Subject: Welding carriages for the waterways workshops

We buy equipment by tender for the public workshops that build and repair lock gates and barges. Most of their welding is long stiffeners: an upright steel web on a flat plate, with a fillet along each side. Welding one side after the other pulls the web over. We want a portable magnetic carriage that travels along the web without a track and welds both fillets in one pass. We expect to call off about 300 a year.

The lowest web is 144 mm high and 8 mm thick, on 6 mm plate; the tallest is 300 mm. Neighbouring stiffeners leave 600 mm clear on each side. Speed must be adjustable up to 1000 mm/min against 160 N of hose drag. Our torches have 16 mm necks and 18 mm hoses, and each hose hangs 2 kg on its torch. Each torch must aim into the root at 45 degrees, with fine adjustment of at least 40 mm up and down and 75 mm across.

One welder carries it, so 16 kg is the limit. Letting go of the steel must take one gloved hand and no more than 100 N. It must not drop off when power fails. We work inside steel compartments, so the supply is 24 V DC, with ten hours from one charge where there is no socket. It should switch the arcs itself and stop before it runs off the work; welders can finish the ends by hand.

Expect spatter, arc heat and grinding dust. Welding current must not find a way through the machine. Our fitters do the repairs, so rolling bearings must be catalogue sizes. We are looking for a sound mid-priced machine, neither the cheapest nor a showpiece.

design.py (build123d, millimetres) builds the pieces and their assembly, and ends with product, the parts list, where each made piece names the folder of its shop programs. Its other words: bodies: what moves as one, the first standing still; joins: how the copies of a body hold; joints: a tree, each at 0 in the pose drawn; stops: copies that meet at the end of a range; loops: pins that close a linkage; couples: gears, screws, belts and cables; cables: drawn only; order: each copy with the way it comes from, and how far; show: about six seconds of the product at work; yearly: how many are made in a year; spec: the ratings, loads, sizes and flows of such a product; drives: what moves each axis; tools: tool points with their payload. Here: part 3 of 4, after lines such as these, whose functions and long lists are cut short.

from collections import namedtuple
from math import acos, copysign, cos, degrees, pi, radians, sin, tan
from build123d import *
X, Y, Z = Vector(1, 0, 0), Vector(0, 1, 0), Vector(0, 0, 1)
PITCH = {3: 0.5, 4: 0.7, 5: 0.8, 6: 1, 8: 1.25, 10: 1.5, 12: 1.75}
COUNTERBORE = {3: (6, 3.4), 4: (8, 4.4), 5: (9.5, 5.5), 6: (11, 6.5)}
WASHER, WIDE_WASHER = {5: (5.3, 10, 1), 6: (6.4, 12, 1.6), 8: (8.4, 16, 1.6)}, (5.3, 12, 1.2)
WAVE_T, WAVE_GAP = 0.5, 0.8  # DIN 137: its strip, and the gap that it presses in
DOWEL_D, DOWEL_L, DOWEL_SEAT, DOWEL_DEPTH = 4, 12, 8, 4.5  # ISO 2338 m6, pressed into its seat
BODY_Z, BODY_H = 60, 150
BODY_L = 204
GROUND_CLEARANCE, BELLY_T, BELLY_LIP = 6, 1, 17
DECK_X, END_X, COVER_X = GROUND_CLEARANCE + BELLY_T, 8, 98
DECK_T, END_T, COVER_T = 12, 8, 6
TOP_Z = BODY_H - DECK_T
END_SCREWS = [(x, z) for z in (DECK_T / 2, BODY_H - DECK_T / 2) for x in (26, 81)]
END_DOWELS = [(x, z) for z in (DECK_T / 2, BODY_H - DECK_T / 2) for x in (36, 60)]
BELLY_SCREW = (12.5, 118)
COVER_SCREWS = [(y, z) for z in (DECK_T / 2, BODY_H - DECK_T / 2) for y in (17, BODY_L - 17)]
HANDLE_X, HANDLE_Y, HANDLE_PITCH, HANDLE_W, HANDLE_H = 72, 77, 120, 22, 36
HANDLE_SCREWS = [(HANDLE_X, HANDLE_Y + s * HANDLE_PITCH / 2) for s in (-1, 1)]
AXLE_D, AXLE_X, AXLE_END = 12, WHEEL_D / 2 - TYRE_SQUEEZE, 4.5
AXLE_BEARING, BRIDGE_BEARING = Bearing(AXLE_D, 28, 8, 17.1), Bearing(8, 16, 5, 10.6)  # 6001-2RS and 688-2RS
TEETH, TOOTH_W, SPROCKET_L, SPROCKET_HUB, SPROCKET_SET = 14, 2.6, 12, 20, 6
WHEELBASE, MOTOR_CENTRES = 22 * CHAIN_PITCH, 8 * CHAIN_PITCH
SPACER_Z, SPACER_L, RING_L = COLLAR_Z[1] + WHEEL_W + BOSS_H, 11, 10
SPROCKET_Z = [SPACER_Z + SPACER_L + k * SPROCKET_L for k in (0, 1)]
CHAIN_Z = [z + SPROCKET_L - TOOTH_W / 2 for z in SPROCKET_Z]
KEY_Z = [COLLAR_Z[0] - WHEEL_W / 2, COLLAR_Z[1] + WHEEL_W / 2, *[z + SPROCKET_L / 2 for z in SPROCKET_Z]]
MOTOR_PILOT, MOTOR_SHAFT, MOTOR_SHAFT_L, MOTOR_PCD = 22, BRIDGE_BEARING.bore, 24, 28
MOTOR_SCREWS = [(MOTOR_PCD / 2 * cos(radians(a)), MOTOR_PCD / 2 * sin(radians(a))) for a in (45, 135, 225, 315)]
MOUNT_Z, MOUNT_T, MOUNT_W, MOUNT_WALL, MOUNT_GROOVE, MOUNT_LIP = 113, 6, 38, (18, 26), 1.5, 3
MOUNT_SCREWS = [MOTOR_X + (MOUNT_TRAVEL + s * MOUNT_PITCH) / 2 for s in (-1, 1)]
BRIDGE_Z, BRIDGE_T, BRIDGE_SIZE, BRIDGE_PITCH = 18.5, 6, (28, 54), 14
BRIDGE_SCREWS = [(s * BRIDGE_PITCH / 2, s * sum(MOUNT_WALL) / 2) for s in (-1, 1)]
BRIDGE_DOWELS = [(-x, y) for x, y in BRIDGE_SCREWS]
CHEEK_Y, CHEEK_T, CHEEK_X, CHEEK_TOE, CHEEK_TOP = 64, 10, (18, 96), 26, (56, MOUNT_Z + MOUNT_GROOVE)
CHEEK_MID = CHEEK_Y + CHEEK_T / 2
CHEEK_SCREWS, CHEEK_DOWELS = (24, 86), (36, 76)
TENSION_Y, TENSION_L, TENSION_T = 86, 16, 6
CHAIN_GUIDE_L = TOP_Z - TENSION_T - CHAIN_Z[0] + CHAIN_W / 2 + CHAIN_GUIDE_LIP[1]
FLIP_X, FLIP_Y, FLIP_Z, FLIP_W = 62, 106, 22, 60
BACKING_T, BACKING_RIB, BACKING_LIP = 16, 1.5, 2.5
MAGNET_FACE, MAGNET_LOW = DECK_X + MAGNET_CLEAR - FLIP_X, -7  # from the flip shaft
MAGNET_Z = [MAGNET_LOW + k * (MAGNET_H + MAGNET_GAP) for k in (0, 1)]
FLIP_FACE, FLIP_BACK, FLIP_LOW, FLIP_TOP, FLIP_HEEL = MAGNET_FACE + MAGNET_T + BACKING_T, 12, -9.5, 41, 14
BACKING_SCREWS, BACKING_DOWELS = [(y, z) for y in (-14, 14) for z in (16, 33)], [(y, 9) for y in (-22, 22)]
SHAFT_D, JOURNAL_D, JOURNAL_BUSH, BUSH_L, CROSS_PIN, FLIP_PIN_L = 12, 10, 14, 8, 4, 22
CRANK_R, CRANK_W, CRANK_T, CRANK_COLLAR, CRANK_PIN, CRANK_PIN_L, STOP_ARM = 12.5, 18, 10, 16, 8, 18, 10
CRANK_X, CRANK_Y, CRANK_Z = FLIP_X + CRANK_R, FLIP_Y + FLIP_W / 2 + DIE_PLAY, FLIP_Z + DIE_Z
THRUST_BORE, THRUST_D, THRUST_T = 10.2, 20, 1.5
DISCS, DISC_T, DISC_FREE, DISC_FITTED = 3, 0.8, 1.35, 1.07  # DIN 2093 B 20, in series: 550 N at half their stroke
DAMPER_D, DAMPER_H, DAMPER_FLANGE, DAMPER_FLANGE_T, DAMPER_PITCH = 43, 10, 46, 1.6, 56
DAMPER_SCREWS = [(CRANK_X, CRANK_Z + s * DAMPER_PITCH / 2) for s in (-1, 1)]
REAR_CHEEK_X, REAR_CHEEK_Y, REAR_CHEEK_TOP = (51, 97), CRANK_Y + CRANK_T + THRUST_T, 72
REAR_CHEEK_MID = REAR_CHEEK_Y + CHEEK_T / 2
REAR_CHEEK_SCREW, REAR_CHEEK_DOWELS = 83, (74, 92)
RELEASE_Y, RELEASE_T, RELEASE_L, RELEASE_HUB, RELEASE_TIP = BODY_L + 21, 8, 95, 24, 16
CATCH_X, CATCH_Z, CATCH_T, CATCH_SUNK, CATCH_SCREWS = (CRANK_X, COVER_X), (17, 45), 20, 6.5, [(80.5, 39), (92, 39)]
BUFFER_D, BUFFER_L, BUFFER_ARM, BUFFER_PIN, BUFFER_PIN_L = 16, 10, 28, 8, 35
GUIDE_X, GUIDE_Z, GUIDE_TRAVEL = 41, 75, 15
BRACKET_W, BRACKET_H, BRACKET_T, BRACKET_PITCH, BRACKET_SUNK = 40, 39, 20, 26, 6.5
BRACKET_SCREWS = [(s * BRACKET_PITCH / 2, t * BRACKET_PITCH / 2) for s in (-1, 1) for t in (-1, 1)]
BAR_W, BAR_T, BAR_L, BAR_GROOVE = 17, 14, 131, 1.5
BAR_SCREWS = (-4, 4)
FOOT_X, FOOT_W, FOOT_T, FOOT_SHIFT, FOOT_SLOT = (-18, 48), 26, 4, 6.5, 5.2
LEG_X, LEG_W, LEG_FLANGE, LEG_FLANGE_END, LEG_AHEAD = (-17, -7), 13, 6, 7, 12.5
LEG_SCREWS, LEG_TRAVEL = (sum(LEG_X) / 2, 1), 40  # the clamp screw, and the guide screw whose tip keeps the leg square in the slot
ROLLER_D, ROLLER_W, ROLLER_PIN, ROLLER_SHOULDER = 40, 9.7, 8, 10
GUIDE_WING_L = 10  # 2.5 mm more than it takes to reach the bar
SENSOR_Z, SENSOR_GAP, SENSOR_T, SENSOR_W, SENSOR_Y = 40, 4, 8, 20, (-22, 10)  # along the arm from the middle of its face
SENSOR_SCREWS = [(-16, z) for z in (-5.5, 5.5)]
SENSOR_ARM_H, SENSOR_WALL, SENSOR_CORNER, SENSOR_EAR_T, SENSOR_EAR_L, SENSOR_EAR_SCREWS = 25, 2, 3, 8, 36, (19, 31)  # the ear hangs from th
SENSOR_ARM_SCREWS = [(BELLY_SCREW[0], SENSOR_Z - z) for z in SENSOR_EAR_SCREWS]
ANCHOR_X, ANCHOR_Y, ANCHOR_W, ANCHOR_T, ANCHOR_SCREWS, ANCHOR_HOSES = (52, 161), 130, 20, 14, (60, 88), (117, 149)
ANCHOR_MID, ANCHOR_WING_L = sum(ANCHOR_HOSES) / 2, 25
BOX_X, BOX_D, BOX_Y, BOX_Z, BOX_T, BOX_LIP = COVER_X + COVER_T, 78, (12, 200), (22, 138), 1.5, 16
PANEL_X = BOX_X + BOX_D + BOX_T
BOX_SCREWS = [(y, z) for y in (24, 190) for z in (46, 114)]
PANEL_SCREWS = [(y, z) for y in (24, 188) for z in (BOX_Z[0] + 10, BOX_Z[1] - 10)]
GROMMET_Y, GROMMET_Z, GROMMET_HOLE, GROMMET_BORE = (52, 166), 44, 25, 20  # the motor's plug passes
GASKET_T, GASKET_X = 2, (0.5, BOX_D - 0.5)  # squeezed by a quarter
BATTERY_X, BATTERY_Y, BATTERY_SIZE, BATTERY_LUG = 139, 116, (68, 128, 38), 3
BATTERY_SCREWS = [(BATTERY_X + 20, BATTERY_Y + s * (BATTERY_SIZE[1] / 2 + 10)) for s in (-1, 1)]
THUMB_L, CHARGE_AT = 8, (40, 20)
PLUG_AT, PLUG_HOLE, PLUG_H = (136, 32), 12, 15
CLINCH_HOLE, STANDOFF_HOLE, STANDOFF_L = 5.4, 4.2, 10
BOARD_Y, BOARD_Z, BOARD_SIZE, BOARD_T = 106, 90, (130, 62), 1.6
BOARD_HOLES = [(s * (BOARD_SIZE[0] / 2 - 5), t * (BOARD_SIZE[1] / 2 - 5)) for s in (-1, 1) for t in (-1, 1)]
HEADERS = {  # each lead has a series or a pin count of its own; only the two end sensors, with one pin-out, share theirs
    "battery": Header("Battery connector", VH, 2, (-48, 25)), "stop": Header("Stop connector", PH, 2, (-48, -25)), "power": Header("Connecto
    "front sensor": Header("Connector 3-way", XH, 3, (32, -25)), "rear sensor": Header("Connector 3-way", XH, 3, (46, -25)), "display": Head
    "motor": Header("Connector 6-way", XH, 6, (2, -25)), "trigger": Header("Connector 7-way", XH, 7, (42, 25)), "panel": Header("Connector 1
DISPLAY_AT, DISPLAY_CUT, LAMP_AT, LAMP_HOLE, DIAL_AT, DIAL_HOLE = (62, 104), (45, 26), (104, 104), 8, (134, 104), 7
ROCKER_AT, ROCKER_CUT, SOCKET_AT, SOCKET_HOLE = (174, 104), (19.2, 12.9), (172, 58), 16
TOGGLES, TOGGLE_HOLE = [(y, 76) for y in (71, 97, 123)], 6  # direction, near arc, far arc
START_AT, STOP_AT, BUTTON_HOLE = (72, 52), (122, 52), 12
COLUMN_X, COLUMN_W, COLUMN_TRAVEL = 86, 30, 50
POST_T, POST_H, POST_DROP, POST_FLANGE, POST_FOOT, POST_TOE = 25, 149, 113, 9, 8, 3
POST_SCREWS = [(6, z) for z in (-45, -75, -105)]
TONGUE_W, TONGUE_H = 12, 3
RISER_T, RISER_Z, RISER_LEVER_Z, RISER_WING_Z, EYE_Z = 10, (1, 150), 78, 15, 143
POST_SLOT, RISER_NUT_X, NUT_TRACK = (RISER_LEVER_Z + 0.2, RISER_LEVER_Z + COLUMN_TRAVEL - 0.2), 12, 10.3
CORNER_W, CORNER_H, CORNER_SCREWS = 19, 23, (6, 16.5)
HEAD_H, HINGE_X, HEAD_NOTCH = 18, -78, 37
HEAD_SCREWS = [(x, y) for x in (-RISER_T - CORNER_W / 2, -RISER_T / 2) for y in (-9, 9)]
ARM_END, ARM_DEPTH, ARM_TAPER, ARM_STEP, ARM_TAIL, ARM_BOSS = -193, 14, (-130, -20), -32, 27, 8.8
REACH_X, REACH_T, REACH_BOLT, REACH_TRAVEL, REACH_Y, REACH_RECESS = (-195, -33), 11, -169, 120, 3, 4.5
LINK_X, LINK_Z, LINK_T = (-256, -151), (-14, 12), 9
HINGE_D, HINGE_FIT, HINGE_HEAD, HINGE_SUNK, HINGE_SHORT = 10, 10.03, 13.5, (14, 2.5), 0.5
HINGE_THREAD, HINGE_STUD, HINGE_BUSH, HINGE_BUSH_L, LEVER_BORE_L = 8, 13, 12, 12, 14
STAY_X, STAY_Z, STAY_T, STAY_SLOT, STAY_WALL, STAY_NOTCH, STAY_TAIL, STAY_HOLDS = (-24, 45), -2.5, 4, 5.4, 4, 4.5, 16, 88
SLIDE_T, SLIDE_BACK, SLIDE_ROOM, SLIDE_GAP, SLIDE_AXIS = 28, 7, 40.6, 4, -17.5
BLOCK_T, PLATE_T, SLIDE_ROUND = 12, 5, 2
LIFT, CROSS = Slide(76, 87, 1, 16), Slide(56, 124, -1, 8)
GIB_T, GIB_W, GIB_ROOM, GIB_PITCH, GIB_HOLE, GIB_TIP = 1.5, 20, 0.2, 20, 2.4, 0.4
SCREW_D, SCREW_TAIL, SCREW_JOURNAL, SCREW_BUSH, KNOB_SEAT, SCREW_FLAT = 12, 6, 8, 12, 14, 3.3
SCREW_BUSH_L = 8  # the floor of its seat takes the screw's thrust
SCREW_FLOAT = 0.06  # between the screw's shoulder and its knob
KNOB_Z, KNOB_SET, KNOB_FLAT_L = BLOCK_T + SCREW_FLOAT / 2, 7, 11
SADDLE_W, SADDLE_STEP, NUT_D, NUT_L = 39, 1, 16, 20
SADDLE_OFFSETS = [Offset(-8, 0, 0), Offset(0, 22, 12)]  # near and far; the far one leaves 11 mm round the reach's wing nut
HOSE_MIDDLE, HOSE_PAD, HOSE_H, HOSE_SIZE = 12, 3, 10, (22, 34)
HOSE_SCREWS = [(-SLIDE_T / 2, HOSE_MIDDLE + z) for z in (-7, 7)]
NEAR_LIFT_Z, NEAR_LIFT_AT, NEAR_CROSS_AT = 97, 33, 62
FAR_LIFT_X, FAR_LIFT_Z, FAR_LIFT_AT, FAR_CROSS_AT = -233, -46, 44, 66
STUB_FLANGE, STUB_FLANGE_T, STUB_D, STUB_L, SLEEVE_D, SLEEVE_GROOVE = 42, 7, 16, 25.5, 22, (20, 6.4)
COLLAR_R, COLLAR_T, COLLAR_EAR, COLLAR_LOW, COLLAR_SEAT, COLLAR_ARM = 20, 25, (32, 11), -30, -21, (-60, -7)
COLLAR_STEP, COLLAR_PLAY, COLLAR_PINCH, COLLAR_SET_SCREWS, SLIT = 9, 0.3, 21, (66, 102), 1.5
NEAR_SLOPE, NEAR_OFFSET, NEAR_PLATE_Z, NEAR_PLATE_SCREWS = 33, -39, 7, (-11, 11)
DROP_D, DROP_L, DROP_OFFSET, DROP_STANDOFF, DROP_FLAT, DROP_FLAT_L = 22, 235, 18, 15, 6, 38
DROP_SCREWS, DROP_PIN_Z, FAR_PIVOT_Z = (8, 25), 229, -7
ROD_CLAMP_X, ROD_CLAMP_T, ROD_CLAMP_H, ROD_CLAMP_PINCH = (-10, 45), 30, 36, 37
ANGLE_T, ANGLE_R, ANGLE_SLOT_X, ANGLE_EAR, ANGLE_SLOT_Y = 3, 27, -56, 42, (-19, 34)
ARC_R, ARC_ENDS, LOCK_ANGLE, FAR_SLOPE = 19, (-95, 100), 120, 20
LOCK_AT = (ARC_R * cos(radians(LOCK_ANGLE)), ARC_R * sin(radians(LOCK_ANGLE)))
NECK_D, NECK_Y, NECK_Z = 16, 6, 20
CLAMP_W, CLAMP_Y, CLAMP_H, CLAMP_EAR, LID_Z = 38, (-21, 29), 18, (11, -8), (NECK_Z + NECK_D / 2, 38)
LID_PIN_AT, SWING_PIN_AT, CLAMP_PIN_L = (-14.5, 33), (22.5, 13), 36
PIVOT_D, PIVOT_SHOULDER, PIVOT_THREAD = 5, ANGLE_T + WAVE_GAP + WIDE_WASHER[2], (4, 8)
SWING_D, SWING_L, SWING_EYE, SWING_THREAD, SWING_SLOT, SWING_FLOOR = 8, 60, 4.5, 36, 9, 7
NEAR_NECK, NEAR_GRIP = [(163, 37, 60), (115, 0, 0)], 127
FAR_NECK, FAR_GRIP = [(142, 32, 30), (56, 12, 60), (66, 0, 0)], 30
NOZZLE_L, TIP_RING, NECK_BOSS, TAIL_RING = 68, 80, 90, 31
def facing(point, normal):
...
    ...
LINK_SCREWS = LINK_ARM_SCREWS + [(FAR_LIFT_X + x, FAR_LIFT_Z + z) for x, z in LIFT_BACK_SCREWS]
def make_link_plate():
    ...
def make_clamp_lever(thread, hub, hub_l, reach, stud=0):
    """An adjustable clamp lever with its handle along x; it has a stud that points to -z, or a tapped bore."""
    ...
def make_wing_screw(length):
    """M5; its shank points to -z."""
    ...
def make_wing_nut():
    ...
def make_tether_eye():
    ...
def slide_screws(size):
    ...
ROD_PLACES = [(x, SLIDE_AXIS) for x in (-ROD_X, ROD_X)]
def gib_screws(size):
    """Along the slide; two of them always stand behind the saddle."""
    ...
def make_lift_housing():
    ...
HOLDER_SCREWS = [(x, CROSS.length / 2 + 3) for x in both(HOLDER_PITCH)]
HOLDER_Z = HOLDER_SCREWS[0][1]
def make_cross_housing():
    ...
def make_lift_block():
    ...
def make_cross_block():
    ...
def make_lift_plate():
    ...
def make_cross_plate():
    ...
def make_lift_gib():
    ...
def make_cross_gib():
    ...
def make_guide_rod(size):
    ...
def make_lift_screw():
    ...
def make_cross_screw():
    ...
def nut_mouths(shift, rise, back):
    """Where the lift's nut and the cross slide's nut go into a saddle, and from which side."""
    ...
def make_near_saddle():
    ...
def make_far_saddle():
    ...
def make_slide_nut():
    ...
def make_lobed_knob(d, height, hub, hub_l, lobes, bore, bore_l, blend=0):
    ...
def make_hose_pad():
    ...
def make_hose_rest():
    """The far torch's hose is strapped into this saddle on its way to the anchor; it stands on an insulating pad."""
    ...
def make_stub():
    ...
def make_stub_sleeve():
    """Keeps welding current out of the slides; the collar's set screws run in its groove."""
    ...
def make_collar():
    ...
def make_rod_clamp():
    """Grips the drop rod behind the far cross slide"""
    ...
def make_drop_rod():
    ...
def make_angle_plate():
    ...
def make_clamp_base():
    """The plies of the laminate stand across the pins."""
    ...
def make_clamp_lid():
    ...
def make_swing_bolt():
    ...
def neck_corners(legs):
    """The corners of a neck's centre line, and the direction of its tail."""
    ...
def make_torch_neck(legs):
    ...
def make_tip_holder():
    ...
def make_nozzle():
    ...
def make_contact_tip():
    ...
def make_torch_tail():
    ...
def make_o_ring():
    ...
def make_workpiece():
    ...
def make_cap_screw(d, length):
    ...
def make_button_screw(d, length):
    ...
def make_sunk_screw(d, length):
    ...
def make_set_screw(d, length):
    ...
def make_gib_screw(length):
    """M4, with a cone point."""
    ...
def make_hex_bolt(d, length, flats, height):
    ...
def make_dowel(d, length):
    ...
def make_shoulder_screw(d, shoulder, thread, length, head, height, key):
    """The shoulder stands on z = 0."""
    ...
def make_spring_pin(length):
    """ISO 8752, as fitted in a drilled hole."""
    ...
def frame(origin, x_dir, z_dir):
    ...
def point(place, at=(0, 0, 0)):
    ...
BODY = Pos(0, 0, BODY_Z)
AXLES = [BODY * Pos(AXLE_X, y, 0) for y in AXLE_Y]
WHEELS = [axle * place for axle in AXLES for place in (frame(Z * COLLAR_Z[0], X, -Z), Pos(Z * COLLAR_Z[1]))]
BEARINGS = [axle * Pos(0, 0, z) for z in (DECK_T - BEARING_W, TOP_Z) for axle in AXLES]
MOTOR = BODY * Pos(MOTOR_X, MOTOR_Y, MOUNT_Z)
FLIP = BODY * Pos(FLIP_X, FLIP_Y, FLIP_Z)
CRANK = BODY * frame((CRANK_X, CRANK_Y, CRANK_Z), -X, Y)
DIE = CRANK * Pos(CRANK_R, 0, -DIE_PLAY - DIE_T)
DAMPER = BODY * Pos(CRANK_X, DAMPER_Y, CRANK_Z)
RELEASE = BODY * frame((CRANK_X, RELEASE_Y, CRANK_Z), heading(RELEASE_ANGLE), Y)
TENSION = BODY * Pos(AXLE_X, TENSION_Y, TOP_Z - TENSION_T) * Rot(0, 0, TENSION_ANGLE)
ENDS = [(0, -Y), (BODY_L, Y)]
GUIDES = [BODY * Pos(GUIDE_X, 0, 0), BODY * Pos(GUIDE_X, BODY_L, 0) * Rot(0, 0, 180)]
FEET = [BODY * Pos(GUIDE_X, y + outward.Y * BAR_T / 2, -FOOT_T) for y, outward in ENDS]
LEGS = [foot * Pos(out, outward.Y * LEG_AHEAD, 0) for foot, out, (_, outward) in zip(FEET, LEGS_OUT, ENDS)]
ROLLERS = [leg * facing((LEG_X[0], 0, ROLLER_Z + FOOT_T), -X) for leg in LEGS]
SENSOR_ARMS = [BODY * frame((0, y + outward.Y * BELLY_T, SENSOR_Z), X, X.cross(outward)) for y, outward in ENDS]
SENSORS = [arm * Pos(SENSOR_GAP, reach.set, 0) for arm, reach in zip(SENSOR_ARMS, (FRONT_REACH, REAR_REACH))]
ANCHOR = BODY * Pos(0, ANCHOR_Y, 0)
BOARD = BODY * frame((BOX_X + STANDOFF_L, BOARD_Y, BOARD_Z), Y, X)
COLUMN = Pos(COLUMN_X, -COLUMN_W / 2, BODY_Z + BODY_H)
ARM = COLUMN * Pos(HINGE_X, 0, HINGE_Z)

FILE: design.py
STAY_SCREWS = [ARM * facing((x, COLUMN_Y[1], STAY_Z), Y) for x in STAY_X]
LIFTS = [Pos(COLUMN_X + POST_T + LIFT.width / 2, SLIDE_T - COLUMN_W, NEAR_LIFT_Z), ARM * Pos(FAR_LIFT_X, -COLUMN_W / 2, FAR_LIFT_Z) * Rot(0, 0, 180)]
SADDLES = [lift * Pos(0, -SLIDE_T - SLIDE_GAP / 2, z) for lift, z in zip(LIFTS, (NEAR_LIFT_AT, FAR_LIFT_AT))]
CROSSES = [saddle * frame((-x, -SLIDE_T - SLIDE_GAP / 2 - offset.back, 0), Z, X) for saddle, x, offset in zip(SADDLES, (NEAR_CROSS_AT, FAR_CROSS_AT), SADDLE_OFFSETS)]
SLIDES = [(place, LIFT) for place in LIFTS] + [(place, CROSS) for place in CROSSES]
SPINDLES = [place * Pos(0, SLIDE_AXIS, 0) * Rot(0, 0, 90) for place, _ in SLIDES]
KNOBS = [spindle * Pos(0, 0, size.length + KNOB_Z) for spindle, (_, size) in zip(SPINDLES, SLIDES)]
GIBS = [place * frame((size.gib_side * SADDLE_W / 2, SLIDE_AXIS, 0), Z, X * size.gib_side) for place, size in SLIDES]
STUB = CROSSES[0] * frame((0, 0, HOLDER_Z), X, Y)
COLLAR = frame(point(STUB, Z * (STUB_FLANGE_T + COLLAR_PLAY)), heading(NEAR_SLOPE), -Y)
ROD_CLAMP = Pos(point(CROSSES[1], Z * HOLDER_Z))
DROP = ROD_CLAMP * Pos(DROP_OFFSET, DROP_STANDOFF, ROD_CLAMP_H / 2 + CROSS_PIN / 2 - DROP_PIN_Z)
ANGLE_PLATES = [COLLAR * frame((NEAR_OFFSET, COLLAR_SEAT - ANGLE_T, NEAR_PLATE_Z - ANGLE_SLOT_X), Z, Y),
                DROP * frame((-ANGLE_SLOT_X, DROP_FLAT + ANGLE_T, FAR_PIVOT_Z), X, -Y)]
CLAMPS = [ANGLE_PLATES[0] * Pos(0, 0, ANGLE_T) * Rot(0, 0, -90), frame(point(ANGLE_PLATES[1]), heading(180 - FAR_SLOPE), Y)]
GRIPS = [point(clamp, (0, NECK_Y, NECK_Z)) for clamp in CLAMPS]
FAR_NOZZLE = 180 - FAR_SLOPE - FAR_NECK[0][1]
TORCHES = [frame(GRIPS[0] - heading(NEAR_SLOPE) * NEAR_GRIP, heading(NEAR_SLOPE - 90), heading(NEAR_SLOPE)),
           frame(GRIPS[1] - heading(180 - FAR_SLOPE) * FAR_GRIP - heading(FAR_NOZZLE) * FAR_NECK[0][0], heading(FAR_NOZZLE + 90), heading(FAR_NOZZLE))]
TIP_HOLDERS = [TORCHES[0] * Rot(0, 0, 120), TORCHES[1]]
TAILS = [torch * frame(corners[-1], Y.cross(tail), tail) for torch, (corners, tail) in zip(TORCHES, map(neck_corners, (NEAR_NECK, FAR_NECK)))]
HOSE_REST = CROSSES[1] * Pos(CROSS.width / 2, HOSE_SCREWS[0][0], HOSE_MIDDLE)


def on_panel(at, depth=0):
    return BODY * frame((PANEL_X - depth, *at), Y, X)


def behind_panel(at):
    return BODY * frame((PANEL_X - BOX_T, *at), Y, -X)


def dowel_at(mouth, outward):
    return facing(Vector(mouth) - outward * DOWEL_SEAT, outward)


def gib_screw_places(gibs, size):
    return [place * Pos(z, 0, GIB_T - (GIB_HOLE - GIB_TIP) / 2 + size.gib_screw) for place in gibs for z in gib_screws(size)]


def header_place(name):
    return BOARD * Pos(*HEADERS[name].at, BOARD_T)


if __name__ == "__main__":
    cap = {size: make_cap_screw(*size) for size in [(3, 16), (4, 12), (4, 16), (4, 20), (4, 25), (5, 10), (5, 16), (5, 20), (5, 25), (6, 16), (6, 20)]}
    button = {size: make_button_screw(*size) for size in [(3, 6), (3, 8), (3, 12), (3, 16), (4, 6), (4, 8), (5, 12), (5, 16), (5, 20)]}
    sunk = {size: make_sunk_screw(*size) for size in [(3, 12), (4, 12), (5, 12), (5, 16), (6, 20)]}
    grub = {size: make_set_screw(*size) for size in [(4, 6), (5, 5), (6, 10)]}
    washer = {d: make_ring(*sizes) for d, sizes in WASHER.items()}
    axle, key, hub, tyre, spacer, sprocket = make_axle(), make_key(AXLE_D), make_wheel_hub(), make_tyre(), make_axle_spacer(), make_sprocket(AXLE_D)

    inner_ring, outer_ring = make_bearing_ring(AXLE_BEARING, outer=False), make_bearing_ring(AXLE_BEARING, outer=True)
    magnet, journal_bush, crank_pin = make_magnet(), make_ring(JOURNAL_D, JOURNAL_BUSH, BUSH_L), make_dowel(CRANK_PIN, CRANK_PIN_L)
    dowel, mount_screw, wide_washer = make_dowel(DOWEL_D, DOWEL_L), make_hex_bolt(5, 16, 8, 3.5), make_ring(*WIDE_WASHER)
    thrust_washer, disc_spring = make_ring(THRUST_BORE, THRUST_D, THRUST_T), make_disc_spring()
    sensor, leg_screw, thumb_screw, grommet, gasket = make_end_sensor(), make_hex_bolt(5, 10, 8, 3.5), make_thumb_screw(), make_grommet(), make_end_gasket()
    bracket, bar, foot, leg, roller = make_guide_bracket(), make_guide_bar(), make_guide_foot(), make_roller_leg(), make_guide_roller()
    roller_screw, guide_wing_screw = make_shoulder_screw(ROLLER_PIN, ROLLER_SHOULDER, 6, 8, 13, 5.5, 4), make_wing_screw(GUIDE_WING_L)
    clinch_nut, standoff, toggle, button_nut = make_clinch_nut(), make_ring(3, STANDOFF_HOLE, STANDOFF_L), make_toggle_switch(), make_thin_nut(BUTTON_HOLE, 14)
    toggle_nut, wave_washer = make_thin_nut(TOGGLE_HOLE, 8), make_ring(*WASHER[5][:2], WAVE_T)
    header = {name: make_header(h.series, h.ways) for name, h in HEADERS.items()}
    lift_housing, lift_block, lift_plate, lift_rod, lift_screw = make_lift_housing(), make_lift_block(), make_lift_plate(), make_guide_rod(LIFT), make_lift_screw()
    cross_housing, cross_block, cross_plate, cross_rod, cross_screw = make_cross_housing(), make_cross_block(), make_cross_plate(), make_guide_rod(CROSS), make_cross_screw()
    lift_gib, lift_gib_screw, cross_gib, cross_gib_screw = make_lift_gib(), make_gib_screw(LIFT.gib_screw), make_cross_gib(), make_gib_screw(CROSS.gib_screw)
    slide_nut, screw_bush = make_slide_nut(), make_ring(SCREW_JOURNAL, SCREW_BUSH, SCREW_BUSH_L)
    lift_knob, cross_knob = make_lobed_knob(46, 15, 26, 13, 10, SCREW_JOURNAL, 15), make_lobed_knob(34, 18, 20, 18, 8, SCREW_JOURNAL, 15, blend=8)
    star_knob = make_lobed_knob(42, 10, 18, 6, 6, SWING_D, 16)
    angle_plate, clamp_base, clamp_lid, swing_bolt = make_angle_plate(), make_clamp_base(), make_clamp_lid(), make_swing_bolt()
    clamp_pin, pivot_screw = make_spring_pin(CLAMP_PIN_L), make_shoulder_screw(PIVOT_D, PIVOT_SHOULDER, *PIVOT_THREAD, 9, 2.5, 2.5)
    tip_holder, nozzle, contact_tip, torch_tail, o_ring = make_tip_holder(), make_nozzle(), make_contact_tip(), make_torch_tail(), make_o_ring()
    sunk4, sunk5, sunk6 = (COUNTERBORE[d][1] for d in (4, 5, 6))

    assembly = Compound(children=[
        Pos() * make_workpiece(),  # Workpiece-1
        BODY * make_bottom_plate(),  # Bottom plate-1
        BODY * Pos(0, 0, TOP_Z) * make_top_plate(),  # Top plate-1
        BODY * make_front_plate(),  # Front plate-1
        BODY * Pos(0, BODY_L, 0) * make_rear_plate(),  # Rear plate-1
        BODY * Pos(COVER_X, 0, 0) * make_cover(),  # Cover-1
        BODY * Pos(GROUND_CLEARANCE, 0, 0) * make_belly_plate(),  # Belly plate-1
        *[BODY * facing((x, y - out.Y * sunk4, z), out) * cap[4, 12] for y, out in ENDS for x, z in END_SCREWS[:2]],  # Lower end screw
        *[BODY * facing((x, y - out.Y * sunk4, z), out) * cap[4, 12] for y, out in ENDS for x, z in END_SCREWS[2:]],  # Upper end screw
        *[BODY * dowel_at((x, y - out.Y * END_T, z), out) * dowel for row in (END_DOWELS[:2], END_DOWELS[2:]) for y, out in ENDS for x, z in row],  # End dowel
        *[BODY * facing((BELLY_SCREW[0], y + out.Y * BELLY_T, BELLY_SCREW[1]), out) * button[3, 8] for y, out in ENDS],  # Belly screw
        *[BODY * facing((BOX_X, y, z), X) * sunk[4, 12] for y, z in COVER_SCREWS],  # Cover screw
        BODY * Pos(HANDLE_X, HANDLE_Y, BODY_H) * make_carry_handle(),  # Carry handle-1
        *[BODY * facing((x, y, TOP_Z + sunk6), -Z) * cap[6, 16] for x, y in HANDLE_SCREWS],  # Handle screw

        *[place * axle for place in AXLES],  # Axle
        *[place * hub for place in WHEELS],  # Wheel hub
        *[place * tyre for place in WHEELS],  # Tyre
        *[place * Pos(0, 0, z) * key for place, count in zip(AXLES, (4, 3)) for z in KEY_Z[:count]],  # Key
        *[place * Pos(0, 0, SPACER_Z) * spacer for place in AXLES],  # Axle spacer
        AXLES[1] * Pos(0, 0, SPROCKET_Z[1]) * make_axle_sleeve(),  # Axle sleeve-1
        AXLES[0] * Pos(0, 0, TOP_Z - RING_L) * make_axle_ring(),  # Axle ring-1
        *[AXLES[k] * Pos(0, 0, SPROCKET_Z[level]) * sprocket for k, level in ((0, 0), (0, 1), (1, 0))],  # Axle sprocket
        *[place * inner_ring for place in BEARINGS],  # Bearing inner ring
        *[place * outer_ring for place in BEARINGS],  # Bearing outer ring
        AXLES[0] * Pos(0, 0, CHAIN_Z[1]) * make_chain(MOTOR_CENTRES),  # Motor chain-1
        AXLES[0] * Pos(0, 0, CHAIN_Z[0]) * Rot(0, 0, 90) * make_chain(WHEELBASE),  # Axle chain-1
        TENSION * make_tension_arm(),  # Tension arm-1
        TENSION * Pos(TENSION_L, 0, -CHAIN_GUIDE_L) * make_chain_guide(),  # Chain guide-1
        TENSION * Pos(TENSION_L, 0, TENSION_T) * sunk[6, 20],  # Tension arm screw-1
        BODY * Pos(AXLE_X, TENSION_Y, BODY_H) * cap[6, 20],  # Chain guide screw-1
        BODY * Pos(0, CHEEK_Y, 0) * make_cheek(),  # Cheek-1
        *[BODY * facing((x, CHEEK_MID, sunk4), -Z) * cap[4, 16] for x in CHEEK_SCREWS],  # Cheek screw
        *[BODY * dowel_at((x, y, DECK_T), -Z) * dowel for places, y in ((CHEEK_DOWELS, CHEEK_MID), (REAR_CHEEK_DOWELS, REAR_CHEEK_MID)) for x in places],  # Cheek dowel
        MOTOR * make_motor_mount(),  # Motor mount-1
        *[BODY * Pos(x, CHEEK_MID, MOUNT_Z + MOUNT_T) * washer[5] for x in MOUNT_SCREWS],  # Mount washer
        *[BODY * Pos(x, CHEEK_MID, MOUNT_Z + MOUNT_T + WASHER[5][2]) * mount_screw for x in MOUNT_SCREWS],  # Mount screw
        MOTOR * make_gearmotor(),  # Gearmotor-1
        MOTOR * make_gearmotor_shaft(),  # Gearmotor shaft-1
        *[MOTOR * Pos(x, y, MOUNT_T) * sunk[3, 12] for x, y in MOTOR_SCREWS],  # Motor screw
        MOTOR * Pos(0, 0, KEY_Z[3] - MOUNT_Z) * make_key(MOTOR_SHAFT),  # Motor key-1
        MOTOR * Pos(0, 0, SPROCKET_Z[1] - MOUNT_Z) * make_sprocket(MOTOR_SHAFT),  # Motor sprocket-1
        MOTOR * facing((-SPROCKET_HUB / 2, 0, SPROCKET_Z[1] - MOUNT_Z + SPROCKET_SET), -X) * grub[4, 6],  # Sprocket set screw-1
        MOTOR * Pos(0, 0, BRIDGE_Z) * make_bearing_bridge(),  # Bearing bridge-1
        MOTOR * Pos(0, 0, BRIDGE_Z) * make_bearing_ring(BRIDGE_BEARING, outer=False),  # Bridge bearing inner ring-1
        MOTOR * Pos(0, 0, BRIDGE_Z) * make_bearing_ring(BRIDGE_BEARING, outer=True),  # Bridge bearing outer ring-1
        *[MOTOR * dowel_at((x, y, BRIDGE_Z), Z) * dowel for x, y in BRIDGE_DOWELS],  # Bridge dowel
        *[MOTOR * Pos(x, y, BRIDGE_Z + BRIDGE_T) * sunk[3, 12] for x, y in BRIDGE_SCREWS],  # Bridge screw

        FLIP * make_flip_plate(),  # Flip plate-1
        FLIP * Pos(FLIP_FACE - BACKING_T, 0, 0) * make_backing_plate(),  # Backing plate-1
        *[FLIP * facing((FLIP_BACK - sunk5, y, z), X) * cap[5, 25] for y, z in BACKING_SCREWS],  # Backing screw
        *[FLIP * dowel_at((FLIP_FACE, y, z), -X) * dowel for y, z in BACKING_DOWELS],  # Backing dowel
        *[FLIP * Pos(MAGNET_FACE, 0, z) * magnet for z in MAGNET_Z],  # Magnet
        FLIP * frame((0, 0, 0), X, Y) * make_flip_shaft(),  # Flip shaft-1
        FLIP * facing((FLIP_FACE, 0, 0), X) * make_spring_pin(FLIP_PIN_L),  # Flip pin-1
        *[BODY * facing((FLIP_X, y, FLIP_Z), Y) * journal_bush for y in (CHEEK_Y + CHEEK_T - BUSH_L, REAR_CHEEK_Y)],  # Flip bush
        BODY * Pos(0, REAR_CHEEK_Y, 0) * make_rear_cheek(),  # Rear cheek-1
        BODY * facing((REAR_CHEEK_SCREW, REAR_CHEEK_MID, sunk5), -Z) * cap[5, 16],  # Rear cheek screw-1
        BODY * facing(STOP_PIN_AT + Y * (REAR_CHEEK_Y + CHEEK_T), -Y) * crank_pin,  # Stop pin-1
        *[BODY * facing((CRANK_X, y, CRANK_Z), Y) * journal_bush for y in (REAR_CHEEK_Y + CHEEK_T - BUSH_L, BODY_L - END_T)],  # Crank bush
        CRANK * make_crank_shaft(),  # Crank shaft-1
        CRANK * make_crank_web(),  # Crank web-1
        CRANK * facing((0, -CRANK_W / 2, CRANK_T / 2), Y) * make_spring_pin(CRANK_W),  # Web pin-1
        CRANK * Pos(CRANK_R, 0, CRANK_T - CRANK_PIN_L) * crank_pin,  # Crank pin-1
        DIE * make_die_block(),  # Die block-1
        *[BODY * facing((CRANK_X, y - THRUST_T, CRANK_Z), Y) * thrust_washer for y in (REAR_CHEEK_Y, DISC_Y)],  # Thrust washer
        *[BODY * facing((CRANK_X, DISC_Y + (k + k % 2) * DISC_FITTED, CRANK_Z), -Y if k % 2 else Y) * disc_spring for k in range(DISCS)],  # Disc spring
        DAMPER * frame((0, 0, 0), Z, -Y) * make_damper_housing(),  # Damper housing-1
        DAMPER * frame((0, 0, 0), -X, -Y) * make_damper_rotor(),  # Damper rotor-1
        *[BODY * facing((x, DAMPER_Y - DAMPER_FLANGE_T, z), -Y) * button[4, 8] for x, z in DAMPER_SCREWS],  # Damper screw
        RELEASE * make_release_lever(),  # Release lever-1
        RELEASE * facing((0, -RELEASE_HUB / 2, RELEASE_T / 2), Y) * make_spring_pin(RELEASE_HUB),  # Lever pin-1
        RELEASE * Pos(RELEASE_L, 0, RELEASE_T) * make_release_grip(),  # Release grip-1
        BODY * Pos(0, BODY_L, 0) * make_catch_block(),  # Catch block-1
        *[BODY * facing((x, BODY_L + CATCH_T - CATCH_SUNK, z), Y) * cap[4, 20] for x, z in CATCH_SCREWS],  # Catch screw
        BODY * facing(BUFFER_AT + Y * (BODY_L + CATCH_T + BUFFER_L), -Y) * make_dowel(BUFFER_PIN, BUFFER_PIN_L),  # Buffer pin-1
        BODY * facing(BUFFER_AT + Y * (BODY_L + CATCH_T), Y) * make_ring(BUFFER_PIN, BUFFER_D, BUFFER_L),  # Buffer-1

        *[place * Pos(0, 0, GUIDE_Z) * bracket for place in GUIDES],  # Guide bracket
        *[place * facing((x, BRACKET_SUNK - BRACKET_T, GUIDE_Z + z), -Y) * cap[4, 20] for place in GUIDES for x, z in BRACKET_SCREWS],  # Bracket screw
        *[place * frame((0, BAR_GROOVE - BAR_T - GUIDE_WING_L, GUIDE_Z), heading(-12), -Y) * guide_wing_screw for place in GUIDES],  # Guide wing screw
        *[place * bar for place in GUIDES],  # Guide bar
        *[place * Pos(0, 0, FOOT_T / 2) * Rot(turn, 0, 0) * foot for place, turn in zip(FEET, (0, 180))],  # Guide foot
        *[place * facing((x, 0, 0), -Z) * cap[4, 12] for place in FEET for x in BAR_SCREWS],  # Bar screw
        *[place * leg for place in LEGS],  # Roller leg
        *[place * Pos(LEG_SCREWS[0], 0, FOOT_T) * button[5, 12] for place in LEGS],  # Foot screw
        *[place * facing((LEG_SCREWS[1], 0, -LEG_FLANGE), -Z) * washer[5] for place in LEGS],  # Leg washer
        *[place * facing((LEG_SCREWS[1], 0, -LEG_FLANGE - WASHER[5][2]), -Z) * leg_screw for place in LEGS],  # Leg screw
        *[place * Pos(0, 0, (ROLLER_SHOULDER - ROLLER_W) / 2) * roller for place in ROLLERS],  # Guide roller
        *[place * roller_screw for place in ROLLERS],  # Roller screw

        SENSOR_ARMS[0] * make_front_sensor_arm(),  # Front sensor arm-1
        SENSOR_ARMS[1] * make_rear_sensor_arm(),  # Rear sensor arm-1
        *[BODY * facing((x, y + out.Y * (BELLY_T + SENSOR_EAR_T), z), out) * button[3, 16] for y, out in ENDS for x, z in SENSOR_ARM_SCREWS],  # Sensor arm screw
        *[place * sensor for place in SENSORS],  # End sensor
        *[place * facing((SENSOR_T + SENSOR_WALL, y, z), X) * button[3, 6] for place in SENSORS for y, z in SENSOR_SCREWS],  # Sensor screw
        ANCHOR * make_hose_anchor(),  # Hose anchor-1
        *[ANCHOR * facing((x, 0, sunk5 - ANCHOR_T), -Z) * cap[5, 20] for x in ANCHOR_SCREWS],  # Anchor screw
        ANCHOR * make_anchor_cap(),  # Anchor cap-1
        ANCHOR * frame((ANCHOR_MID, 0, -ANCHOR_T), Y, -Z) * make_wing_screw(ANCHOR_WING_L),  # Anchor wing screw-1

        BODY * Pos(BOX_X, 0, 0) * make_control_box(),  # Control box-1
        *[BODY * facing((BOX_X + BOX_T, y, z), X) * button[4, 8] for y, z in BOX_SCREWS],  # Box screw
        *[BODY * facing((BOX_X, y, GROMMET_Z), X) * grommet for y in GROMMET_Y],  # Grommet
        *[BODY * facing((BOX_X + BOX_D - BOX_T, y, z), -X) * clinch_nut for y, z in PANEL_SCREWS],  # Clinch nut
        *[BODY * facing((x, y, BOX_Z[1] - BOX_T), -Z) * clinch_nut for x, y in BATTERY_SCREWS],  # Clinch nut
        *[BOARD * Pos(u, v, -STANDOFF_L) * standoff for u, v in BOARD_HOLES],  # Standoff
        BOARD * make_controller_board(),  # Controller board-1
        *[BOARD * Pos(u, v, BOARD_T) * button[3, 6] for u, v in BOARD_HOLES],  # Board screw
        header_place("battery") * header["battery"],  # Battery connector-1
        header_place("stop") * header["stop"],  # Stop connector-1
        header_place("power") * header["power"],  # Connector 2-way-1
        *[header_place(name) * header["front sensor"] for name in ("front sensor", "rear sensor")],  # Connector 3-way
        header_place("display") * header["display"],  # Connector 4-way-1
        header_place("motor") * header["motor"],  # Connector 6-way-1
        header_place("trigger") * header["trigger"],  # Connector 7-way-1
        header_place("panel") * header["panel"],  # Connector 10-way-1
        BODY * Pos(PANEL_X, 0, 0) * make_panel(),  # Panel-1
        *[BODY * frame((BOX_X, y, 0), X, -Y) * gasket for y in (BOX_Y[0] - BOX_T + GASKET_T, BOX_Y[1] + BOX_T)],  # End gasket
        *[on_panel(at) * button[4, 6] for at in PANEL_SCREWS],  # Panel screw
        on_panel(DISPLAY_AT) * make_display(),  # Speed display-1
        on_panel(ROCKER_AT) * make_rocker_switch(),  # Power switch-1
        *[on_panel(at, BOX_T) * toggle for at in TOGGLES],  # Toggle switch
        *[on_panel(at) * toggle_nut for at in TOGGLES],  # Toggle nut
        on_panel(DIAL_AT, BOX_T) * make_potentiometer(),  # Speed potentiometer-1
        on_panel(DIAL_AT) * make_thin_nut(DIAL_HOLE, 10),  # Potentiometer nut-1
        on_panel(DIAL_AT, -5.5) * make_dial(),  # Speed dial-1
        on_panel(LAMP_AT) * make_panel_part(LAMP_HOLE, 10, [(6, 0), (6, 1.5), (3, 2), (2, 4)]),  # Power lamp-1
        behind_panel(LAMP_AT) * make_thin_nut(LAMP_HOLE, 12),  # Lamp nut-1
        on_panel(START_AT) * make_panel_part(BUTTON_HOLE, 14, [(8.5, 0), (8.5, 3), (6, 3), (6, 7), (5, 8)]),  # Start button-1
        on_panel(STOP_AT) * make_panel_part(BUTTON_HOLE, 14, [(8.5, 0), (8.5, 3), (6, 3), (6, 8), (11, 8), (11, 12), (7, 14)]),  # Stop button-1
        *[behind_panel(at) * button_nut for at in (START_AT, STOP_AT)],  # Button nut
        on_panel(SOCKET_AT) * make_panel_part(SOCKET_HOLE, 8, [(9.5, 0), (9.5, 2), (8, 2), (8, 8)]),  # Trigger socket-1
        behind_panel(SOCKET_AT) * make_thin_nut(SOCKET_HOLE, 19),  # Socket nut-1
        BODY * Pos(BATTERY_X, BATTERY_Y, BOX_Z[1]) * make_battery(),  # Battery-1
        *[BODY * Pos(x, y, BOX_Z[1] + BATTERY_LUG) * thumb_screw for x, y in BATTERY_SCREWS],  # Battery screw
        BODY * Pos(*PLUG_AT, BOX_Z[1]) * make_panel_part(PLUG_HOLE, 8, [(8, 0), (8, 3), (7, 3), (7, PLUG_H - 2), (5.5, PLUG_H)]),  # Battery plug-1
        BODY * facing((*PLUG_AT, BOX_Z[1] - BOX_T), -Z) * button_nut,  # Button nut-3

        COLUMN * make_column_post(),  # Column post-1
        *[COLUMN * facing((x, COLUMN_Y[1] - POST_FOOT, z), -Y) * sunk[5, 16] for x, z in POST_SCREWS],  # Post screw
        *[COLUMN * facing((POST_T - POST_FLANGE, y, z), -X) * cap[5, 20] for y, z in POST_SIDE_SCREWS],  # Lift side screw
        COLUMN * frame((POST_T, 0, EYE_Z), Y, X) * make_tether_eye(),  # Tether eye-1
        COLUMN * make_column_riser(),  # Column riser-1
        COLUMN * facing((-RISER_T, 0, RISER_LEVER_Z), -X) * washer[6],  # Riser washer-1
        COLUMN * frame((-RISER_T - WASHER[6][2], 0, RISER_LEVER_Z), -Z, -X) * make_clamp_lever(6, 12, 12, 24, stud=30),  # Riser lever-1
        COLUMN * frame((RISER_NUT_X, 0, RISER_LEVER_Z), Z, X) * make_thin_nut(6, 10, 5.2),  # Riser nut-1
        COLUMN * frame((TONGUE_H - 16, 0, RISER_WING_Z), (0, 0.9, 0.4), -X) * make_wing_screw(16),  # Riser wing screw-1
        COLUMN * Pos(0, 0, RISER_Z[1]) * make_corner_block(),  # Corner block-1
        *[COLUMN * facing((sunk4 - RISER_T - CORNER_W, 0, RISER_Z[1] - z), -X) * cap[4, 25] for z in CORNER_SCREWS],  # Corner screw
        ARM * make_column_head(),  # Column head-1
        *[COLUMN * Pos(x, y, RISER_Z[1] + HEAD_H - sunk5) * cap[5, 25] for x, y in HEAD_SCREWS],  # Head screw
        ARM * facing((0, COLUMN_Y[1], 0), -Y) * make_hinge_pin(),  # Hinge pin-1
        ARM * make_swing_arm(),  # Swing arm-1
        ARM * facing((0, -HINGE_SHORT, 0), -Y) * make_ring(HINGE_D, HINGE_BUSH, HINGE_BUSH_L),  # Hinge bush-1
        ARM * facing((0, COLUMN_Y[0], 0), -Y) * washer[8],  # Arm washer-1
        ARM * frame((0, COLUMN_Y[0] - WASHER[8][2], 0), heading(110), -Y) * make_clamp_lever(HINGE_THREAD, 21, 20, 62),  # Arm lever-1
        ARM * frame((STAY_X[0], COLUMN_Y[1] + (PIVOT_SHOULDER + STAY_T) / 2, STAY_Z), X, -Y) * make_arm_stay(),  # Arm stay-1
        *[place * pivot_screw for place in STAY_SCREWS],  # Stay screw
        ARM * make_sliding_arm(),  # Sliding arm-1
        ARM * Pos(REACH_BOLT, REACH_Y, REACH_T - REACH_RECESS) * make_hex_bolt(6, 30, 10, 4),  # Reach bolt-1
        ARM * facing((REACH_BOLT, REACH_Y, -ARM_DEPTH), -Z) * washer[6],  # Reach washer-1

        ARM * frame((REACH_BOLT, REACH_Y, -ARM_DEPTH - WASHER[6][2]), X, -Z) * make_wing_nut(),  # Reach wing nut-1
        ARM * Pos(0, COLUMN_Y[0], 0) * make_link_plate(),  # Link plate-1
        *[ARM * facing((x, COLUMN_Y[0] - LINK_T + sunk5, z), -Y) * cap[5, 10] for x, z in LINK_SCREWS],  # Link screw

        *[place * lift_housing for place in LIFTS],  # Lift housing
        *[place * Pos(0, 0, LIFT.length) * lift_block for place in LIFTS],  # Lift block
        *[place * lift_plate for place in LIFTS],  # Lift plate
        *[place * Pos(x, y, 0) * lift_rod for place in LIFTS for x, y in ROD_PLACES],  # Lift rod
        *[place * lift_screw for place in SPINDLES[:2]],  # Lift screw
        *[place * lift_knob for place in KNOBS[:2]],  # Lift knob
        *[place * cross_housing for place in CROSSES],  # Cross housing
        *[place * Pos(0, 0, CROSS.length) * cross_block for place in CROSSES],  # Cross block
        *[place * cross_plate for place in CROSSES],  # Cross plate
        *[place * Pos(x, y, 0) * cross_rod for place in CROSSES for x, y in ROD_PLACES],  # Cross rod
        *[place * cross_screw for place in SPINDLES[2:]],  # Cross screw
        *[place * cross_knob for place in KNOBS[2:]],  # Cross knob
        *[place * lift_gib for place in GIBS[:2]],  # Lift gib
        *[place * lift_gib_screw for place in gib_screw_places(GIBS[:2], LIFT)],  # Lift gib screw
        *[place * cross_gib for place in GIBS[2:]],  # Cross gib
        *[place * cross_gib_screw for place in gib_screw_places(GIBS[2:], CROSS)],  # Cross gib screw
        *[place * facing((SCREW_FLAT + 6, 0, KNOB_SET), X) * grub[4, 6] for place in KNOBS],  # Knob set screw
        *[place * Pos(0, SLIDE_AXIS, size.length) * screw_bush for place, size in SLIDES],  # Screw bush
        *[place * Pos(x, y, size.length + BLOCK_T - COUNTERBORE[3][1]) * cap[3, 16] for place, size in SLIDES for x, y in slide_screws(size)],  # Block screw
        *[place * facing((x, y, -PLATE_T), -Z) * button[3, 12] for place, size in SLIDES for x, y in slide_screws(size)],  # Plate screw
        SADDLES[0] * make_near_saddle(),  # Near saddle-1
        SADDLES[1] * make_far_saddle(),  # Far saddle-1
        *[place * facing(*nut_mouths(*offset)[k]) * slide_nut for k in (0, 1) for place, offset in zip(SADDLES, SADDLE_OFFSETS)],  # Slide nut
        HOSE_REST * make_hose_pad(),  # Hose pad-1
        HOSE_REST * Pos(HOSE_PAD, 0, 0) * make_hose_rest(),  # Hose rest-1
        *[CROSSES[1] * facing((CROSS.width / 2 + HOSE_PAD + 3, y, z), X) * button[3, 12] for y, z in HOSE_SCREWS],  # Hose rest screw

        STUB * make_stub(),  # Stub-1
        *[CROSSES[0] * facing((x, -SLIDE_BACK, z), -Y) * sunk[5, 12] for x, z in HOLDER_SCREWS],  # Stub screw
        STUB * Pos(0, 0, STUB_FLANGE_T) * make_stub_sleeve(),  # Stub sleeve-1
        COLLAR * make_collar(),  # Collar-1
        COLLAR * facing((COLLAR_PINCH, COLLAR_EAR[1] - sunk6, COLLAR_T / 2), Y) * cap[6, 20],  # Pinch screw-1
        *[COLLAR * facing((*polar(SLEEVE_GROOVE[0] / 2 + 10, a), COLLAR_T / 2), (*polar(1, a), 0)) * grub[6, 10] for a in COLLAR_SET_SCREWS],  # Collar set screw
        ROD_CLAMP * make_rod_clamp(),  # Rod clamp-1
        *[CROSSES[1] * facing((x, -SLIDE_BACK, z), -Y) * sunk[5, 16] for x, z in HOLDER_SCREWS],  # Rod clamp screw
        ROD_CLAMP * facing((ROD_CLAMP_PINCH, ROD_CLAMP_T - sunk6, 0), Y) * cap[6, 20],  # Pinch screw-2
        DROP * make_drop_rod(),  # Drop rod-1
        DROP * facing((0, -14, DROP_PIN_Z), Y) * make_spring_pin(28),  # Rod pin-1
        *[place * angle_plate for place in ANGLE_PLATES],  # Angle plate
        *[ANGLE_PLATES[0] * facing((ANGLE_SLOT_X, y, -WASHER[5][2]), -Z) * button[5, 12] for y in NEAR_PLATE_SCREWS],  # Collar plate screw
        *[ANGLE_PLATES[0] * facing((ANGLE_SLOT_X, y, 0), -Z) * washer[5] for y in NEAR_PLATE_SCREWS],  # Plate washer
        *[DROP * facing((0, DROP_FLAT + ANGLE_T + WASHER[5][2], z), Y) * button[5, 20] for z in DROP_SCREWS],  # Rod plate screw
        *[DROP * facing((0, DROP_FLAT + ANGLE_T, z), Y) * washer[5] for z in DROP_SCREWS],  # Plate washer
        *[place * clamp_base for place in CLAMPS],  # Clamp base
        *[place * facing((0, 0, 0), -Z) * pivot_screw for place in CLAMPS],  # Pivot screw
        *[place * facing((0, 0, -ANGLE_T), -Z) * wave_washer for place in CLAMPS],  # Pivot washer
        *[place * facing((*LOCK_AT, -ANGLE_T - WIDE_WASHER[2]), -Z) * button[5, 16] for place in CLAMPS],  # Lock screw
        *[place * facing(at, -Z) * wide_washer for at in ((*LOCK_AT, -ANGLE_T), (0, 0, -ANGLE_T - WAVE_GAP)) for place in CLAMPS],  # Lock washer
        *[place * clamp_lid for place in CLAMPS],  # Clamp lid
        *[place * facing((-CLAMP_PIN_L / 2, *LID_PIN_AT), X) * clamp_pin for place in CLAMPS],  # Lid pin
        *[place * Pos(0, *SWING_PIN_AT) * swing_bolt for place in CLAMPS],  # Swing bolt
        *[place * facing((-CLAMP_PIN_L / 2, *SWING_PIN_AT), X) * clamp_pin for place in CLAMPS],  # Swing pin
        *[place * Pos(0, SWING_PIN_AT[0], LID_Z[1]) * star_knob for place in CLAMPS],  # Star knob

        TORCHES[0] * make_torch_neck(NEAR_NECK),  # Near torch neck-1
        TORCHES[1] * make_torch_neck(FAR_NECK),  # Far torch neck-1
        *[place * tip_holder for place in TIP_HOLDERS],  # Tip holder
        *[place * facing((0, 10, NOZZLE_L + 6), Y) * grub[5, 5] for place in TIP_HOLDERS],  # Torch set screw
        *[place * nozzle for place in TORCHES],  # Nozzle
        *[place * contact_tip for place in TORCHES],  # Contact tip
        *[place * torch_tail for place in TAILS],  # Torch tail
        *[place * Pos(0, 0, TAIL_RING) * o_ring for place in TAILS],  # Tail O-ring
    ])


# ---------------------------------------------------------------- the product

ANODISED, BLACK_STEEL, BLACK_PLASTIC, PHENOLIC = "#c9cacc anodised aluminium", "blackened steel", "black plastic", "#8a5429 plastic"


def made(name, material="aluminium 6061-T6", finish=ANODISED, **more):
    return {name: {"folder": name.lower().replace(" ", "_"), "material": material, "finish": finish, **more}}


def bought(name, what, finish=BLACK_STEEL, **more):
    return {name: {"bought": what, "finish": finish, **more}}


def thread(male, d, start, end, pitch=None):
    return {"male": male, "d": d, "pitch": pitch or PITCH[d], "from": list(start), "to": list(end)}


def copies(name, *numbers):
    return [f"{name}-{n}" for n in numbers or (1,)]


def each(number, *names):
    return [f"{name}-{number}" for name in names]


def run(name, first, count):
    return copies(name, *range(first, first + count))


def neck_threads(legs):
    corners, tail = neck_corners(legs)
    return [thread(True, 10, Z * (TIP_RING - 10), Z * TIP_RING, 1), thread(False, 10, corners[-1], corners[-1] - tail * 11, 1)]


GEARMOTOR = "DC gear motor 36 mm, 24 V 12 W 3300 rpm, planetary 516:1, keyed shaft 8 x 24, with Hall encoder"
ROTARY_DAMPER = "one-way rotary disc damper 43 x 10, 4 N m at 20 rpm, bore 12 with flat"
KNOB_THREADS = [thread(False, 4, (SCREW_JOURNAL / 2, 0, KNOB_SET), (10, 0, KNOB_SET))]
NUT_THREAD = lambda d, pitch, height=2.5: [thread(False, d, (0, 0, 0), (0, 0, height), pitch)]
BARREL_THREAD = lambda d, length, pitch: [thread(True, d, (0, 0, 0), (0, 0, -length), pitch)]

pieces = {
    **bought("Workpiece", "steel T-section, the demonstration workpiece", "#e2e2e0 paint", material="mild steel S235"),
    **{k: v for name in ["Bottom plate", "Top plate", "Front plate", "Rear plate", "Cover", "Cheek", "Rear cheek", "Motor mount", "Bearing bridge", "Flip plate", "Guide bracket", "Guide bar", "Roller leg",
                         "Column post", "Column riser", "Corner block", "Column head", "Swing arm", "Sliding arm", "Link plate", "Lift housing", "Lift plate", "Cross housing", "Near saddle", "Far saddle",
                         "Collar", "Rod clamp", "Drop rod", "Release lever", "Catch block", "Front sensor arm", "Rear sensor arm", "Hose anchor", "Anchor cap"] for k, v in made(name).items()},
    **{k: v for name in ("Lift block", "Cross block") for k, v in made(name, finish="#a6a6aa anodised aluminium").items()},
    **made("Cross plate", finish="#6a6a6d anodised aluminium"),
    **{k: v for name in ("Lift gib", "Cross gib") for k, v in made(name, "stainless spring steel 301", "stainless steel").items()},
    **made("Belly plate", "stainless steel 304", "stainless steel"),
    **made("Axle", "steel C45", BLACK_STEEL),
    **made("Wheel hub", finish="aluminium"),
    **made("Tyre", "rubber NBR", "black rubber"),
    **made("Axle spacer", finish="aluminium"),
    **made("Axle sleeve", finish="aluminium"),
    **made("Axle ring", finish="aluminium"),
    **made("Chain guide", "acetal (POM)", "white plastic"),
    **made("Tension arm", "mild steel S235", "zinc steel"),
    **made("Backing plate", "mild steel S235", "zinc steel"),
    **made("Flip shaft", "alloy steel 42CrMo4", BLACK_STEEL),
    **made("Crank shaft", "alloy steel 42CrMo4", BLACK_STEEL),
    **made("Crank web", "steel C45", BLACK_STEEL),
    **made("Die block", "phosphor bronze", "bronze"),
    **made("Hinge pin", "steel C45", BLACK_STEEL, threads=[thread(True, HINGE_THREAD, Z * (HINGE_SHOULDER + 2), Z * HINGE_L)]),
    **made("Arm stay", "mild steel S235", "zinc steel"),
    **made("End gasket", "foam", "black rubber"),
    **made("Guide foot", "mild steel S235", "zinc steel"),
    **made("Guide roller", "brass C360", "brass"),
    **made("Control box", "aluminium 5052-H32", "black paint"),
    **made("Panel", "aluminium 5052-H32", "black paint"),
    **made("Controller board", "FR4", "green plastic"),
    **made("Lift screw", "free-cutting steel 11SMnPb30", BLACK_STEEL, threads=[thread(True, SCREW_D, Z * 0.3, Z * (LIFT.length - SCREW_FLOAT / 2))]),
    **made("Cross screw", "free-cutting steel 11SMnPb30", BLACK_STEEL, threads=[thread(True, SCREW_D, Z * 0.3, Z * (CROSS.length - SCREW_FLOAT / 2))]),
    **made("Slide nut", "brass C360", "brass", threads=[thread(False, SCREW_D, Z * -NUT_L, Z * 0)]),
    **made("Stub", "stainless steel 303", "stainless steel"),
    **made("Stub sleeve", "phenolic laminate", PHENOLIC),
    **made("Hose pad", "phenolic laminate", "#7d4644 plastic"),
    **made("Angle plate", "mild steel S235", "zinc steel"),
    **made("Clamp base", "phenolic laminate", PHENOLIC),
    **made("Clamp lid", "phenolic laminate", PHENOLIC),
    **made("Swing bolt", "stainless steel 303", "stainless steel", threads=[thread(True, SWING_D, Z * (SWING_L - SWING_EYE - SWING_THREAD), Z * (SWING_L - SWING_EYE))]),

    **bought("Carry handle", "bridge handle 120 mm, M6 inserts", "#23262b plastic", material="PA6-GF30", grams=60, threads=[thread(False, 6, (0, y, 0), (0, y, 14)) for y in both(HANDLE_PITCH)]),
    **bought("Key", "parallel key DIN 6885 A 4x4x10", "steel", material="steel C45"),
    **bought("Motor key", "parallel key DIN 6885 A 3x3x10", "steel", material="steel C45"),
    **bought("Axle sprocket", "sprocket ISO 04, 14 teeth, bore 12 with keyway", material="steel C45"),
    **bought("Motor sprocket", "sprocket ISO 04, 14 teeth, bore 8 with keyway and set screw", material="steel C45",
             threads=[thread(False, 4, (-MOTOR_SHAFT / 2, 0, SPROCKET_SET), (-SPROCKET_HUB / 2, 0, SPROCKET_SET))]),
    **bought("Motor chain", "roller chain ISO 04, 30 links", "steel", material="steel", grams=22),
    **bought("Axle chain", "roller chain ISO 04, 58 links", "steel", material="steel", grams=42),
    **bought("Bridge bearing inner ring", "BEARING 688", "steel"),
    **bought("Bridge bearing outer ring", "BEARING 688", "steel"),
    **bought("Bearing inner ring", "BEARING 6001", "steel"),
    **bought("Bearing outer ring", "BEARING 6001", "steel"),
    **bought("Gearmotor", GEARMOTOR, "steel", material="steel", grams=430, threads=[thread(False, 3, (x, y, 0), (x, y, -8)) for x, y in MOTOR_SCREWS]),
    **bought("Gearmotor shaft", GEARMOTOR, "steel", material="steel", grams=12),
    **bought("Magnet", "neodymium block magnet N45SH 60 x 35 x 25", "nickel", material="steel", grams=394),
    **bought("Buffer", "polyurethane spring sleeve 16 x 8 x 10, 90 Shore A", "black rubber", material="TPU"),
    **bought("Flip bush", "sintered bronze bush 10 x 14 x 8", "bronze", material="sintered bronze"),
    **bought("Crank bush", "sintered bronze bush 10 x 14 x 8", "bronze", material="sintered bronze"),
    **bought("Thrust washer", "sintered bronze thrust washer 10 x 20 x 1.5", "bronze", material="sintered bronze"),
    **bought("Disc spring", f"disc spring DIN 2093 B 20, 20 x 10.2 x {DISC_T}, free height {DISC_FREE}", material="spring steel", flexible=True),
    **bought("Damper housing", ROTARY_DAMPER, "zinc steel", material="steel", grams=48),
    **bought("Damper rotor", ROTARY_DAMPER, BLACK_PLASTIC, material="steel", grams=10),
    **bought("Hinge bush", "wrapped bronze bush 10 x 12 x 12", "bronze", material="phosphor bronze"),
    **bought("Screw bush", "sintered bronze bush 8 x 12 x 8", "bronze", material="sintered bronze"),
    **bought("Release grip", "tapered handle with M6 stud", BLACK_PLASTIC, material="bakelite", grams=15, threads=BARREL_THREAD(6, RELEASE_T, 1)),
    **bought("End sensor", "weld-proof flat inductive sensor 32 x 20 x 8, flush, 8 mm range, 24 V NPN, normally open", BLACK_PLASTIC, material="zinc", grams=20,
             threads=[thread(False, 3, (SENSOR_T, y, z), (2, y, z)) for y, z in SENSOR_SCREWS]),
    **{k: v for name, length in (("Lift gib screw", LIFT.gib_screw), ("Cross gib screw", CROSS.gib_screw))
       for k, v in bought(name, f"cone point set screw ISO 4027 M4 x {length}, self-locking, with nylon patch", material="steel", threads=BARREL_THREAD(4, length - 2, 0.7)).items()},
    **bought("Battery screw", f"knurled thumb screw DIN 464 M4 x {THUMB_L}", material="steel", threads=BARREL_THREAD(4, THUMB_L, 0.7)),
    **bought("Anchor wing screw", f"wing screw M5x{ANCHOR_WING_L}", "stainless steel", material="stainless steel 304", threads=BARREL_THREAD(5, ANCHOR_WING_L, 0.8)),
    **bought("Guide wing screw", "wing screw M5x10", "stainless steel", material="stainless steel 304", threads=BARREL_THREAD(5, GUIDE_WING_L, 0.8)),
    **bought("Riser wing screw", "wing screw M5x16", "stainless steel", material="stainless steel 304", threads=BARREL_THREAD(5, 16, 0.8)),
    **bought("Roller screw", "shoulder screw 8 x 10, M6x8", "steel", material="steel", threads=BARREL_THREAD(6, 8, 1)),
    **{k: v for name in ("Pivot screw", "Stay screw")
       for k, v in bought(name, "low-head shoulder screw 5 x 5, M4x8", "zinc steel", material="steel", threads=BARREL_THREAD(*PIVOT_THREAD, 0.7)).items()},
    **bought("Lock washer", "wide washer 5.3 x 12 x 1.2", "zinc steel", material="steel"),
    **{k: v for name, length in {"Flip pin": FLIP_PIN_L, "Web pin": CRANK_W, "Lever pin": RELEASE_HUB, "Rod pin": 28, "Lid pin": CLAMP_PIN_L, "Swing pin": CLAMP_PIN_L}.items()
       for k, v in bought(name, f"spring pin ISO 8752 {CROSS_PIN} x {length}", material="spring steel").items()},
    **bought("Tether eye", "eye bolt M4x8", "stainless steel", material="stainless steel 304", threads=BARREL_THREAD(4, 8, 0.7)),
    **bought("Riser lever", "adjustable clamp lever M6x30", "#3a3c3f paint", material="zinc", grams=19, threads=BARREL_THREAD(6, 30, 1)),
    **bought("Arm lever", "adjustable clamp lever M8, tapped", "black paint", material="zinc", grams=62, threads=NUT_THREAD(HINGE_THREAD, 1.25, LEVER_BORE_L)),
    **bought("Lift rod", "hard chromed guide rod 8 f7 x 96", "chrome", material="hardened shaft steel"),
    **bought("Cross rod", "hard chromed guide rod 8 f7 x 133", "chrome", material="hardened shaft steel"),
    **bought("Lift knob", "lobed knob 46, bore 8, with set screw", BLACK_PLASTIC, material="bakelite", grams=42, threads=KNOB_THREADS),
    **bought("Cross knob", "lobed knob 34, bore 8, with set screw", BLACK_PLASTIC, material="bakelite", grams=34, threads=KNOB_THREADS),
    **bought("Star knob", "star knob 42, M8 through", BLACK_PLASTIC, material="bakelite", grams=26, threads=[thread(False, SWING_D, (0, 0, 0), (0, 0, 16))]),
    **bought("Hose rest", "screw-down cable tie saddle 34 x 22", BLACK_PLASTIC, material="PA6-GF30"),

    **bought("Near torch neck", "MIG torch neck 350 A, sleeved, 37 degrees", "black rubber", material="copper", grams=210, threads=neck_threads(NEAR_NECK)),
    **bought("Far torch neck", "MIG torch neck 350 A, sleeved, 44 degrees", "black rubber", material="copper", grams=205, threads=neck_threads(FAR_NECK)),
